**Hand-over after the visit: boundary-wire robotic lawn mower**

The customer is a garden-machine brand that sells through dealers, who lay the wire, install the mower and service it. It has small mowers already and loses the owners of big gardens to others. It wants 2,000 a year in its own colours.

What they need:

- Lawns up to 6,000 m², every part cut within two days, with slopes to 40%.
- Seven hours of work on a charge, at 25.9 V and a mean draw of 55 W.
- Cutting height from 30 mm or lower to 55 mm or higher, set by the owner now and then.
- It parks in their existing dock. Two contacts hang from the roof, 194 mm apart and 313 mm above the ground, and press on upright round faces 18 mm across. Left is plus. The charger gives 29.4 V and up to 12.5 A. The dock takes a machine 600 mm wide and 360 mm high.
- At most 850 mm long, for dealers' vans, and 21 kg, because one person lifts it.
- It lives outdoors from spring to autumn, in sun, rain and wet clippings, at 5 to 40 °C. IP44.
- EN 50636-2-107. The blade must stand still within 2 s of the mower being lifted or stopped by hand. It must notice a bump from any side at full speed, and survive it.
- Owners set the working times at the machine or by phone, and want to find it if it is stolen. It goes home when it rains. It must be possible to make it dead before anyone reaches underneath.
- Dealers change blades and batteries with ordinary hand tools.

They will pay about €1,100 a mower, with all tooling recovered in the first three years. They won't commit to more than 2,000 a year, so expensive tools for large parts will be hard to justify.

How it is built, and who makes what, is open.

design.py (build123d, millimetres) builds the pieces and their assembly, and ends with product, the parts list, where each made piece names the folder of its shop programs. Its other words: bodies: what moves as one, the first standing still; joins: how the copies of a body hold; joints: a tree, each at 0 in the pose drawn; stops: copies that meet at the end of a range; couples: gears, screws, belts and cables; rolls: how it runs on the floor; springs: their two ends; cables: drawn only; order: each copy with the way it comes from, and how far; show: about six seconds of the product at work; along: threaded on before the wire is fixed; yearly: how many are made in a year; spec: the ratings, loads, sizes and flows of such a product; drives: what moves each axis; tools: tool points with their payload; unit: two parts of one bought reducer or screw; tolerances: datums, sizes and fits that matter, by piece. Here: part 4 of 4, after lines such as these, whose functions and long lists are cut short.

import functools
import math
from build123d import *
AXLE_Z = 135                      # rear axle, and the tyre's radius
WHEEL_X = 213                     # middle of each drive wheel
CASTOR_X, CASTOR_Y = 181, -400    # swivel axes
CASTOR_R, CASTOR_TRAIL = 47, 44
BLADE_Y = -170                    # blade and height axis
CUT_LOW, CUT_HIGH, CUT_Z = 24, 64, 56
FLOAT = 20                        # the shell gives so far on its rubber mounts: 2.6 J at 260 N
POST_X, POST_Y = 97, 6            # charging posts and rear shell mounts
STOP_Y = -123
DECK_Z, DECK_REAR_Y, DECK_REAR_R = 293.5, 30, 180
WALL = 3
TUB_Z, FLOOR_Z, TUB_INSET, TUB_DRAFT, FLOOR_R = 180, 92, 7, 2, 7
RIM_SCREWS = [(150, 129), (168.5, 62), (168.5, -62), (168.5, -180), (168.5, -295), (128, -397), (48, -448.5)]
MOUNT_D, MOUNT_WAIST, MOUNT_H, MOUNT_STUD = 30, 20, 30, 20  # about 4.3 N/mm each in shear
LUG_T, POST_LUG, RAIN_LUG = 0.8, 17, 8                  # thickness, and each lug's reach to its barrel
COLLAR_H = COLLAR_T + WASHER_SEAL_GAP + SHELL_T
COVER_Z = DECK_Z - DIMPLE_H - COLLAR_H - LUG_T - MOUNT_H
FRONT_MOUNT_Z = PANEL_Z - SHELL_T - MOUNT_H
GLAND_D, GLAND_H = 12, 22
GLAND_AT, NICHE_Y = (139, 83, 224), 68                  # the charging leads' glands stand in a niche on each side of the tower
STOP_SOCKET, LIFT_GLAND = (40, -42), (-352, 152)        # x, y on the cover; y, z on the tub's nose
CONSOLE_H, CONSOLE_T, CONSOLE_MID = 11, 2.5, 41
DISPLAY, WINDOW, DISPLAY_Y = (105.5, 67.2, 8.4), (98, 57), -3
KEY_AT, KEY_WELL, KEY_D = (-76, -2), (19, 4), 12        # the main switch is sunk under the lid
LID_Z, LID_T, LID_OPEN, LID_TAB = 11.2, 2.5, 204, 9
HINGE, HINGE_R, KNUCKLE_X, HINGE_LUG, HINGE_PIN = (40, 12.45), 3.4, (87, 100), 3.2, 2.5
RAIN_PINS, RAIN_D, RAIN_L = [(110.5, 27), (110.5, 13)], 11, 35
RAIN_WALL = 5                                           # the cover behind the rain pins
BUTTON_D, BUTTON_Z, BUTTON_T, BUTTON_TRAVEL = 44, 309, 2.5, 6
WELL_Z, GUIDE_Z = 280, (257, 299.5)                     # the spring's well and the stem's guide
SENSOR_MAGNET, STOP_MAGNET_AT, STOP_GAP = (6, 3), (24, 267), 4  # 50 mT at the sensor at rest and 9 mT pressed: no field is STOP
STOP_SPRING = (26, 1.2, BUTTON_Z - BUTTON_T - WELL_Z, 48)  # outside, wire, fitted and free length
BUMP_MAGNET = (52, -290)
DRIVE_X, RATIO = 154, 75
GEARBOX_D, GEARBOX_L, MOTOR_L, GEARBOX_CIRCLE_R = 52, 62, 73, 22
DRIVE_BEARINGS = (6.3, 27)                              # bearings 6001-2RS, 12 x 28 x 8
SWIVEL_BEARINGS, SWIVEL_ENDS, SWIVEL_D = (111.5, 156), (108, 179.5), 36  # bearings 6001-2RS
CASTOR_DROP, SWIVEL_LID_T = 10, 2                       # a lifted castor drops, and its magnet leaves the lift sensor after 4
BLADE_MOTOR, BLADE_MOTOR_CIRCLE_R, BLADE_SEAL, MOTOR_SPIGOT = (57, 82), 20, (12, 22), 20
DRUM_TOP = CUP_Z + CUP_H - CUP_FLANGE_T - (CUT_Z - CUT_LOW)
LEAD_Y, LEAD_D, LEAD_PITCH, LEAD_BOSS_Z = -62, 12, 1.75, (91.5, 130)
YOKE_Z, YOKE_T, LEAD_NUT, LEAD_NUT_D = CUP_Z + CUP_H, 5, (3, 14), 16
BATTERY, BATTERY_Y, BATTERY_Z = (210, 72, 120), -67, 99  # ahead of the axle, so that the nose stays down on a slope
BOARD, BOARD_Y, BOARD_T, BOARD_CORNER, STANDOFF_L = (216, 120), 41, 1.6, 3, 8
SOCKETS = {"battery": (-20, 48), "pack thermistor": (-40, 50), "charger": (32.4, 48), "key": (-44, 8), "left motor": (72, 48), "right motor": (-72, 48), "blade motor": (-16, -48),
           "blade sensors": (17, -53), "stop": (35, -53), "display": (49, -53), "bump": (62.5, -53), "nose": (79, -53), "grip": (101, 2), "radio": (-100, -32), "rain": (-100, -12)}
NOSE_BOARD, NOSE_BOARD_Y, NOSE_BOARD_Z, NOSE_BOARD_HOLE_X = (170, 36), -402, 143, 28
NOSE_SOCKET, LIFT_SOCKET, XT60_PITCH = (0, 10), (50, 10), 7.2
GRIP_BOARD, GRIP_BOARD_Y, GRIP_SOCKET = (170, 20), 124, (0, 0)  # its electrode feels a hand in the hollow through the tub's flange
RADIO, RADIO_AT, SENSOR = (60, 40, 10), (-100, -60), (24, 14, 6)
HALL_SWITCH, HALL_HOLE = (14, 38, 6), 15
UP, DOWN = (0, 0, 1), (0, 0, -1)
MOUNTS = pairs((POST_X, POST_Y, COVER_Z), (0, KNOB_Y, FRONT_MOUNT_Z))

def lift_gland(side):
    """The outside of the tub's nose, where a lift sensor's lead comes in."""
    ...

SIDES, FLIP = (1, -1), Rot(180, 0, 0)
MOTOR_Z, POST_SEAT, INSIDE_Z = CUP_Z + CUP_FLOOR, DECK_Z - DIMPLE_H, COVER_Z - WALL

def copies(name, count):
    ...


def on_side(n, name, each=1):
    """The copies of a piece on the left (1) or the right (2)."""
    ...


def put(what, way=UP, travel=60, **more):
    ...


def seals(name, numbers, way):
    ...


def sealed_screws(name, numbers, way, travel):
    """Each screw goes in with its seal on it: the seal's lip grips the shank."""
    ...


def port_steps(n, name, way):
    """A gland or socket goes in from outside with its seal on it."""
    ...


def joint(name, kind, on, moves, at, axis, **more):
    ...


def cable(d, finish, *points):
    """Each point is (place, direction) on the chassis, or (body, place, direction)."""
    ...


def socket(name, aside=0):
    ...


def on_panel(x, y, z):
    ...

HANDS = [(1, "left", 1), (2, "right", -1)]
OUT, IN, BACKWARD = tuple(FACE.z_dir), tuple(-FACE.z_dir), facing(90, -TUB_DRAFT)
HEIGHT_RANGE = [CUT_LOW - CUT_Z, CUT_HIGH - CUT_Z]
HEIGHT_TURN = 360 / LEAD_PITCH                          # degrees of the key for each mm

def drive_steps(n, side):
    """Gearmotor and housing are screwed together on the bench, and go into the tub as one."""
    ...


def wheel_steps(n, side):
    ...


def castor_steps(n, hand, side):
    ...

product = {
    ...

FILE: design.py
    # The block inserts are melted in, the standoffs clinched, the circlips sprung in with pliers, and the display's tape is sticky on both sides
    "joins": [
        ["Hood-1", "Shell-1", "glue"], ["Bumper pad-1", "Shell-1", "glue"], ["Bump magnet-1", "Shell-1", "glue"], ["Vent-1", "Tub-1", "snap"],
        *[[name, "Cover-1", "glue"] for name in ("Radio module-1", "Bump sensor-1", "Bump stop-1")],
        ["Display-1", "Display tape-1", "glue"], ["Display tape-1", "Console-1", "glue"], ["Lid magnet-1", "Console lid-1", "glue"], ["Lid magnet-2", "Console-1", "glue"],
        ["Front guard-1", "Guard plate-1", "weld"], ["Cup wiper-1", "Height drum-1", "press"], ["Height circlip-1", "Height screw-1", "snap"],
        ["Stop magnet-1", "Stop stem-1", "press"], ["Height nut-1", "Height yoke-1", "press"], ["Blade seal-1", "Motor cup-1", "press"],
        *[[name, "Board shelf-1", "press"] for name in copies("Standoff", 6)],
        *[join for n, hand, _ in HANDS for join in (
            [f"Rear buffer-{n}", "Tub-1", "glue"], [f"Block insert-{n}", "Rear block-1", "press"], [f"Battery pad-{n}", "Battery strap-1", "glue"],
            [f"Hinge pin-{n}", "Console-1", "press"], [f"Wheel seal-{n}", f"Drive housing-{n}", "press"],
            [f"Housing circlip-{n}", f"Drive housing-{n}", "snap"], [f"Lift magnet-{n}", f"Castor stem-{n}", "glue"], [f"Seal sleeve-{n}", f"Wheel shaft-{n}", "glue"], [f"Blade guard-{n}", "Guard plate-1", "weld"],
            *[[name, f"Wheel rim-{n}", "press"] for name in on_side(n, "Wheel sleeve", 4)],
            [f"Swivel circlip-{n}", f"Swivel housing-{n}", "snap"], [f"Stem circlip-{n}", f"Castor stem-{n}", "snap"],
            [f"Castor stem-{n}", f"{hand.capitalize()} castor arm-1", "weld"],
            *[[name, f"Wheel shaft-{n}", "press"] for name in on_side(n, "Drive bearing inner", 2)],
            *[[name, f"Castor core-{n}", "press"] for name in on_side(n, "Castor bearing outer", 2)])],
    ],
    "joints": [
        *[entry for n, hand, side in HANDS for entry in (
            joint(f"{hand} wheel", "hinge", "chassis", f"{hand} wheel", (side * WHEEL_X, 0, AXLE_Z), (1, 0, 0)),
            joint(f"{hand} rotor", "hinge", "chassis", f"{hand} rotor", (side * (DRIVE_X - GEARBOX_L), 0, AXLE_Z), (1, 0, 0)),
            joint(f"{hand} swivel", "hinge", "chassis", f"{hand} swivel rings", (side * CASTOR_X, CASTOR_Y, SWIVEL_BEARINGS[0]), UP),
            joint(f"{hand} drop", "slide", f"{hand} swivel rings", f"{hand} fork", (side * CASTOR_X, CASTOR_Y, SWIVEL_BEARINGS[0]), DOWN, range=[0, CASTOR_DROP], holds_by="load", lifted=True),
            joint(f"{hand} castor", "hinge", f"{hand} fork", f"{hand} castor", (side * CASTOR_X, CASTOR_Y + CASTOR_TRAIL, CASTOR_R), (1, 0, 0)))],
        joint("height key", "hinge", "chassis", "height screw", (0, BLADE_Y + LEAD_Y, LEAD_BOSS_Z[1]), DOWN, range=[mm * HEIGHT_TURN for mm in HEIGHT_RANGE]),
        joint("height", "slide", "chassis", "cutter", (0, BLADE_Y, DRUM_TOP), UP, range=HEIGHT_RANGE),
        joint("blade", "hinge", "cutter", "blade", (0, BLADE_Y, MOTOR_Z), UP),
        # On its rubber mounts the shell gives to the sides too, and a little up and down
        joint("float", "slide", "chassis", "shell", (0, STOP_Y, DECK_Z), (0, 1, 0), range=[-FLOAT, FLOAT]),
        # Two magnets keep the lid shut, and its weight keeps it open
        joint("lid", "hinge", "chassis", "lid", on_panel(0, *HINGE), (1, 0, 0), range=[0, LID_OPEN], holds_by="hand"),
        joint("stop", "slide", "shell", "button", (0, STOP_Y, BUTTON_Z), DOWN, range=[0, BUTTON_TRAVEL]),
    ],
    "stops": [
        {"joint": "height", "at": HEIGHT_RANGE[0], "between": ["Motor cup-1", "Height drum-1"]},
        {"joint": "height", "at": HEIGHT_RANGE[1], "between": ["Height nut-1", "End washer-1"]},
        *[{"joint": "float", "at": side * FLOAT, "between": ["Shell-1", "Bump stop-1"]} for side in SIDES],
        *[stop for n, hand, _ in HANDS for stop in (
            {"joint": f"{hand} drop", "at": 0, "between": [f"Castor stem-{n}", f"Swivel bearing inner-{2 * n - 1}"]},
            {"joint": f"{hand} drop", "at": CASTOR_DROP, "between": [f"Stem circlip-{n}", f"Swivel bearing inner-{2 * n}"]})],
        *[{"joint": "lid", "at": angle, "between": ["Console lid-1", "Console-1"]} for angle in (0, LID_OPEN)],
        {"joint": "stop", "at": 0, "between": ["Stop stem-1", "Stop bezel-1"]},
        {"joint": "stop", "at": BUTTON_TRAVEL, "between": ["Stop button-1", "Stop bezel-1"]},
    ],
    "couples": [
        *[{"follows": f"{hand} rotor", "drive": f"{hand} wheel", "ratio": RATIO, "between": [f"Wheel rotor-{n}", f"Gearbox carrier-{n}"], "unit": True} for n, hand, _ in HANDS],
        {"follows": "height", "drive": "height key", "ratio": LEAD_PITCH / 360, "between": ["Height nut-1", "Height screw-1"]},
    ],
    "springs": [
        {"copy": "Stop spring-1", "from": ["shell", [0, STOP_Y, WELL_Z]], "to": ["button", [0, STOP_Y, WELL_Z + STOP_SPRING[2]]]},
        *[{"copy": f"Mount rubber-{n + 1}", "from": ["chassis", [x, y, z + 2]], "to": ["shell", [x, y, z + MOUNT_H - 2]]} for n, (x, y, z) in enumerate(MOUNTS)],
    ],
    "drives": [
        *[{"joint": f"{hand} wheel", "by": [f"Wheel motor-{n}", f"Wheel rotor-{n}"], "rated": 9, "peak": 12, "speed": 248, "brake": False} for n, hand, _ in HANDS],
        {"joint": "blade", "by": ["Blade motor-1", "Blade rotor-1"], "rated": 0.6, "peak": 1.2, "speed": 15000, "brake": False},
    ],
    "tools": [{"on": "Blade-1", "at": [0, BLADE_Y, CUT_Z], "payload_kg": 0}],
    "rolls": {"along": [0, -1, 0], "wheels": [entry for n, hand, _ in HANDS for entry in ([f"{hand} wheel", f"Tyre-{n}"], [f"{hand} castor", f"Castor tread-{n}"])]},
    # The leads that come from the cover are 150 longer than drawn, so that it can be laid aside to unplug them
    "cables": [
        *[cable(d, finish, ((SOCKETS[name][0] + x, BATTERY_Y + BATTERY[1] / 2, 208), (0, 1, 0)), ((SOCKETS[name][0] + x, 60, 214), (0, 1, 0)), socket(name, x))
          for name, x, d, finish in (("battery", -XT60_PITCH / 2, 3.6, "red plastic"), ("battery", XT60_PITCH / 2, 3.6, "black plastic"), ("pack thermistor", 0, 2.5, "white plastic"))],
        *[cable(3.6, finish, ("shell", (side * (POST_X - POST_LUG - 9), POST_Y, POST_SEAT - COLLAR_H - 2), (-side, 0, 0)), ((side * 58, 28, 270), (0, 1, 0)), ((side * 112, 54, 263), (side, 0.3, 0)),
                ((side * GLAND_AT[0], GLAND_AT[1], GLAND_AT[2] + GLAND_H + 1), DOWN), ((side * GLAND_AT[0], GLAND_AT[1], GLAND_AT[2] - 9), DOWN), ((side * 122, 76, 200), (-side, -0.3, 0)),
                ((side * 70, 70, 218), (-side, 0, 0)), *bend, socket("charger", side * XT60_PITCH / 2))
          for side, finish, bend in ((1, "red plastic", []), (-1, "black plastic", [((8, 76, 220), (1, 0.2, 0))]))],
        *[cable(6, "black rubber", ((side * (DRIVE_X - GEARBOX_L - MOTOR_L), 18, AXLE_Z), (-side, 0.6, 0)), ((side * 10, 42, 140), (0, 1, 0)), ((side * 40, 64, 145), (side, 0, 0)),
                ((side * 112, 64, 148), (side, 0, 0)), ((side * 134, 64, 172), UP), ((side * 110, 84, 208), (-side, 0.4, 0.3)), socket(f"{hand} motor")) for _, hand, side in HANDS],
        *[cable(d, "black rubber", ("cutter", (x, BLADE_Y - 16, MOTOR_Z + BLADE_MOTOR[1]), UP), ("cutter", (x, BLADE_Y - 16, YOKE_Z - 12), UP), ((x, -150, 240), (0, 1, 0)), ((x, -40, 232), (0, 1, 0)), socket(name))
          for name, x, d in (("blade motor", -8, 7), ("blade sensors", 8, 4.5))],
        cable(3, "grey plastic", (on_panel(0, DISPLAY_Y, 0.6), IN), (on_panel(0, DISPLAY_Y, -WALL - 1), IN), ((15, 80, 228), (0.2, -1, 0)), ((45, 15, 215), (0.2, -1, 0)), socket("display")),
        cable(3.5, "grey plastic", (on_panel(*KEY_AT, CONSOLE_H - KEY_WELL[1] - 28), IN), ((50, 62, 226), (-1, -0.4, 0)), ((-25, 49, 222), (-1, 0, 0)), socket("key")),
        *[cable(1.6, "white plastic", (on_panel(x - RAIN_LUG - 9, y, -RAIN_WALL - 1.7), (1, 0, 0)), ((-86 + 3 * n, 100, 236), (0, -1, 0)), ((-98 + 3 * n, 55, 222), (0, -1, -0.4)), socket("rain", 2.5 * n - 1.25))
          for n, (x, y) in enumerate(RAIN_PINS)],
        cable(3.5, "grey plastic", ("shell", (STOP_MAGNET_AT[0] + HALL_SWITCH[0] / 2, STOP_Y, STOP_MAGNET_AT[1] + STOP_GAP + 3), (1, 0, 0)), ((90, -95, 270), (0, 1, 0)),
              ((62, -52, 280), (-1, 0.4, 0)), ((*STOP_SOCKET, COVER_Z + 12), DOWN)),
        cable(3, "grey plastic", ((*STOP_SOCKET, COVER_Z - 9), DOWN), ((38, -26, 226), (0, 1, -0.6)), socket("stop")),
        cable(3, "grey plastic", ((BUMP_MAGNET[0], BUMP_MAGNET[1] + SENSOR[1] / 2, FRONT_MOUNT_Z - WALL - 3), (0, 1, 0)), ((62, -250, 216), (0, 1, 0)), ((64, -120, 232), (0, 1, 0)),
              ((63, -32, 230), (0, 1, 0)), socket("bump")),
        cable(3, "grey plastic", ((RADIO_AT[0], RADIO_AT[1] + RADIO[1] / 2, INSIDE_Z - RADIO[2] / 2), (0, 1, -0.3)), ((-100, -18, 222), (0, 0.5, -1)), socket("radio")),
        cable(3, "grey plastic", ((GRIP_SOCKET[0], GRIP_BOARD_Y + GRIP_SOCKET[1], TUB_Z + BOARD_T), UP), ((30, 108, 204), (1, -0.2, 0)), ((98, 104, 200), (0.6, -1, 0)), socket("grip")),

        *[cable(3.5, "grey plastic", ((side * CASTOR_X, CASTOR_Y + HALL_SWITCH[1] / 2, SWIVEL_ENDS[1] + SWIVEL_LID_T + 3), (0, 1, 0)), ((side * 188, -358, 170), (0, 0.3, -1)),
                *[(wall.from_local_coords((0, 0, z)), -wall.z_dir) for wall in [lift_gland(side)] for z in (GLAND_H + 1, -9)], ((side * 75, -355, 172), (-side, -1, 0)),
                ((side * LIFT_SOCKET[0], NOSE_BOARD_Y + LIFT_SOCKET[1], NOSE_BOARD_Z + BOARD_T), DOWN)) for side in SIDES],
        cable(4, "grey plastic", ((NOSE_SOCKET[0], NOSE_BOARD_Y + NOSE_SOCKET[1], NOSE_BOARD_Z + BOARD_T), UP), ((40, -350, 180), (0.6, 1, 0)), ((118, -150, 200), (0, 1, 0)),
              ((118, -35, 205), (0, 1, 0)), socket("nose")),
    ],
    "order": [
        {"group": "block", "steps": [put("Rear block-1"), put(copies("Block insert", 2), -BACKWARD, 12)]},
        put("Tub-1"), put("Vent-1", BACKWARD, 15), put("@block", BACKWARD, 60), *sealed_screws("Block", (1, 2), -BACKWARD, 25),
        put(copies("Rear buffer", 2), (0, 1, 0), 30), *[step for n, _, side in HANDS for step in port_steps(n + 2, f"Cable gland-{n + 2}", lift_gland(side).z_dir)],
        {"group": "spindle", "steps": [put("Motor cup-1"), put("Blade seal-1", DOWN, 15), put(["Blade motor-1", "Blade rotor-1"], UP, 165), *sealed_screws("Motor", (1, 2, 3, 4), DOWN, 30)]},
        {"group": "yoke", "steps": [put("Height yoke-1"), put("Height nut-1", UP, 15)]},
        {"group": "lead screw", "steps": [put("Height screw-1"), put("Height O-ring-1", UP, 135)]},
        {"group": "height unit", "steps": [
            put("Height drum-1"), put("Cup O-ring-1", UP, 50), put("Cup wiper-1", DOWN, 15), put("@spindle", UP, 135), put("@lead screw", DOWN, 145), put("Height washer-1", UP, 125),
            put("Height circlip-1", UP, 125), put("@yoke", UP, 80), put(copies("Yoke screw", 4), UP, 25), put("End washer-1", UP, 10), put("End screw-1", UP, 15), put("Drum gasket-1", DOWN, 60)]},
        put("@height unit", UP, 160), put(copies("Drum screw", 4), DOWN, 60),
        *[step for n, _, side in HANDS for step in drive_steps(n, side)],
        *[step for n, hand, side in HANDS for step in castor_steps(n, hand, side)],
        {"group": "front axle", "steps": [put("Castor beam-1"), put("@castor 1", DOWN, 70), put("@castor 2", DOWN, 70), put(copies("Swivel screw", 6), UP, 70),
                                          put(copies("Swivel lid", 2), UP, 10), put(copies("Lift sensor", 2), UP, 10), put(copies("Lift sensor screw", 4), UP, 20)]},
        put("@front axle", DOWN, 120), put(copies("Beam screw", 4), DOWN, 40),
        {"group": "shelf", "steps": [put("Board shelf-1"), put(copies("Standoff", 6), DOWN, 12), put("Main board-1", UP, 20), put(copies("Board screw", 6), UP, 12)]},
        put("@shelf", UP, 60), put(copies("Shelf screw", 4), UP, 40), put("Nose board-1", UP, 60), put(copies("Nose screw", 2), UP, 60),
        put("Grip board-1", UP, 20), put(copies("Grip screw", 2), UP, 20),
        {"group": "strap", "steps": [put("Battery strap-1"), put(copies("Battery pad", 2), DOWN, 130)]},
        put("Battery-1", UP, 100), put("@strap", UP, 130), put(copies("Strap screw", 2), UP, 140),
        {"group": "flap", "steps": [put("Console lid-1"), put("Lid magnet-1", IN, 10)]},
        {"group": "console", "steps": [put("Console-1"), put("Display tape-1", IN, 15), put("Display-1", IN, 15), put("Lid magnet-2", IN, 15), put("Main switch-1", OUT, 35),
                                       put("Switch nut-1", IN, 30), put("@flap", OUT, 15), put("Hinge pin-1", (-1, 0, 0), 25), put("Hinge pin-2", (1, 0, 0), 25)]},
        {"group": "stem", "steps": [put("Stop stem-1"), put("Stop magnet-1", UP, 10)]},
        {"group": "stop", "steps": [put("Stop bezel-1"), put("Stop sensor-1", DOWN, 25), put(copies("Stop sensor screw", 2), DOWN, 25), put("@stem", DOWN, 55), put("Stop spring-1", UP, 40),
                                    put("Stop button-1", UP, 20), put("Button screw-1", DOWN, 55)]},
        {"group": "cover", "steps": [
            put("Cover-1"), *port_steps(1, "Cable gland-1", UP), *port_steps(2, "Cable gland-2", UP), *port_steps(5, "Stop socket-1", UP),
            put(["Radio module-1", "Bump sensor-1"], DOWN, 110), put("Bump stop-1", UP, 30),
            put("Console gasket-1", OUT, 10), put("@console", OUT, 35), put(copies("Console screw", 4), IN, 20),
            *seals("Rain", (1, 2), OUT), put(copies("Rain pin", 2), OUT, 20), put(copies("Rain lug", 2), IN, 10), put(copies("Rain screw", 2), IN, 20),
            put(copies("Mount O-ring", 3), UP, 10),
            *[put([f"Mount {name}-{n}" for name in ("foot", "rubber", "head")], UP, 30) for n in (1, 2, 3)], put(copies("Mount washer", 3), DOWN, 30), put(copies("Mount nut", 3), DOWN, 30)]},
        put("Rim gasket-1", UP, 70), put("@cover", UP, 120), put(copies("Cover screw", 2 * len(RIM_SCREWS)), UP, 90),
        *[step for n, _, side in HANDS for step in wheel_steps(n, side)],
        {"group": "shell", "steps": [put("Shell-1"), put("Bumper pad-1", (0, -1, 0), 50), put("Bump magnet-1", DOWN, 200), put("Hood-1", UP, 110),
                                     put("@stop", UP, 60), put(copies("Bezel screw", 3), DOWN, 40)]},
        put(copies("Post lug", 2), UP, 30), put(copies("Post collar", 2), UP, 25), put(copies("Collar seal", 2), UP, 25),
        put("Hood pillar-1", UP, 25), put("@shell", UP, 260), put(copies("Post washer", 2), UP, 25), put(copies("Post spring", 2), UP, 25),
        put(copies("Charging post", 2), UP, 25), put("Hood washer-1", UP, 15), put("Dome lock washer-1", UP, 15), put("Dome nut-1", UP, 15),
        {"group": "guard", "steps": [put("Guard plate-1"), put(copies("Blade guard", 2), DOWN, 30), put("Front guard-1", DOWN, 30)]},
        put("Comb-1", DOWN, 40), put(copies("Comb screw", 3), DOWN, 40), put("@guard", DOWN, 80), put(copies("Guard screw", 4), DOWN, 50),
        put("Blade key-1", (1, 0, 0), 10), put("Blade hub-1", DOWN, 25), put("Spindle washer-1", DOWN, 10), put("Spindle screw-1", DOWN, 15), put("Hub set screw-1", (0, -1, 0), 30),
        put("Blade-1", DOWN, 15), put(copies("Blade screw", 4), DOWN, 15),
    ],
    "show": [
        {"move": {"lid": 120}, "seconds": 0.7},
        {"move": {"lid": 0, "height key": -HEIGHT_TURN * 21}, "seconds": 0.9},
        {"move": {"roll": 900, "blade": 3600}, "seconds": 2.6, "steady": True},
        {"move": {"float": FLOAT, "blade": 4320}, "seconds": 0.3},
        {"move": {"float": 0, "roll": 600, "blade": 5760, "left swivel": 180, "right swivel": -180}, "seconds": 1.2},
        {"move": {"stop": BUTTON_TRAVEL, "blade": 5940}, "seconds": 0.3},
    ],
    "tolerances": {
        "Wheel shaft": {"features": [{"at": [-6, 0, z + 4], "size": [0, 0.012]} for z in DRIVE_BEARINGS]},    # k6
        "Castor stem": {"features": [{"at": [6, 0, SWIVEL_BEARINGS[0] + 4], "size": "h7"}]},
        "Drive housing": {"features": [{"at": [14, 0, DRIVE_BEARINGS[0] + 4], "size": "H7"}]},
        "Swivel housing": {"features": [{"at": [14, 0, SWIVEL_BEARINGS[0] + 4], "size": "H7"}]},
    },
    "spec": {"size": [512, 728, 322], "grams": 19200, "volts": 25.9, "watts": 55, "run_hours": 7, "ip": 44},
}
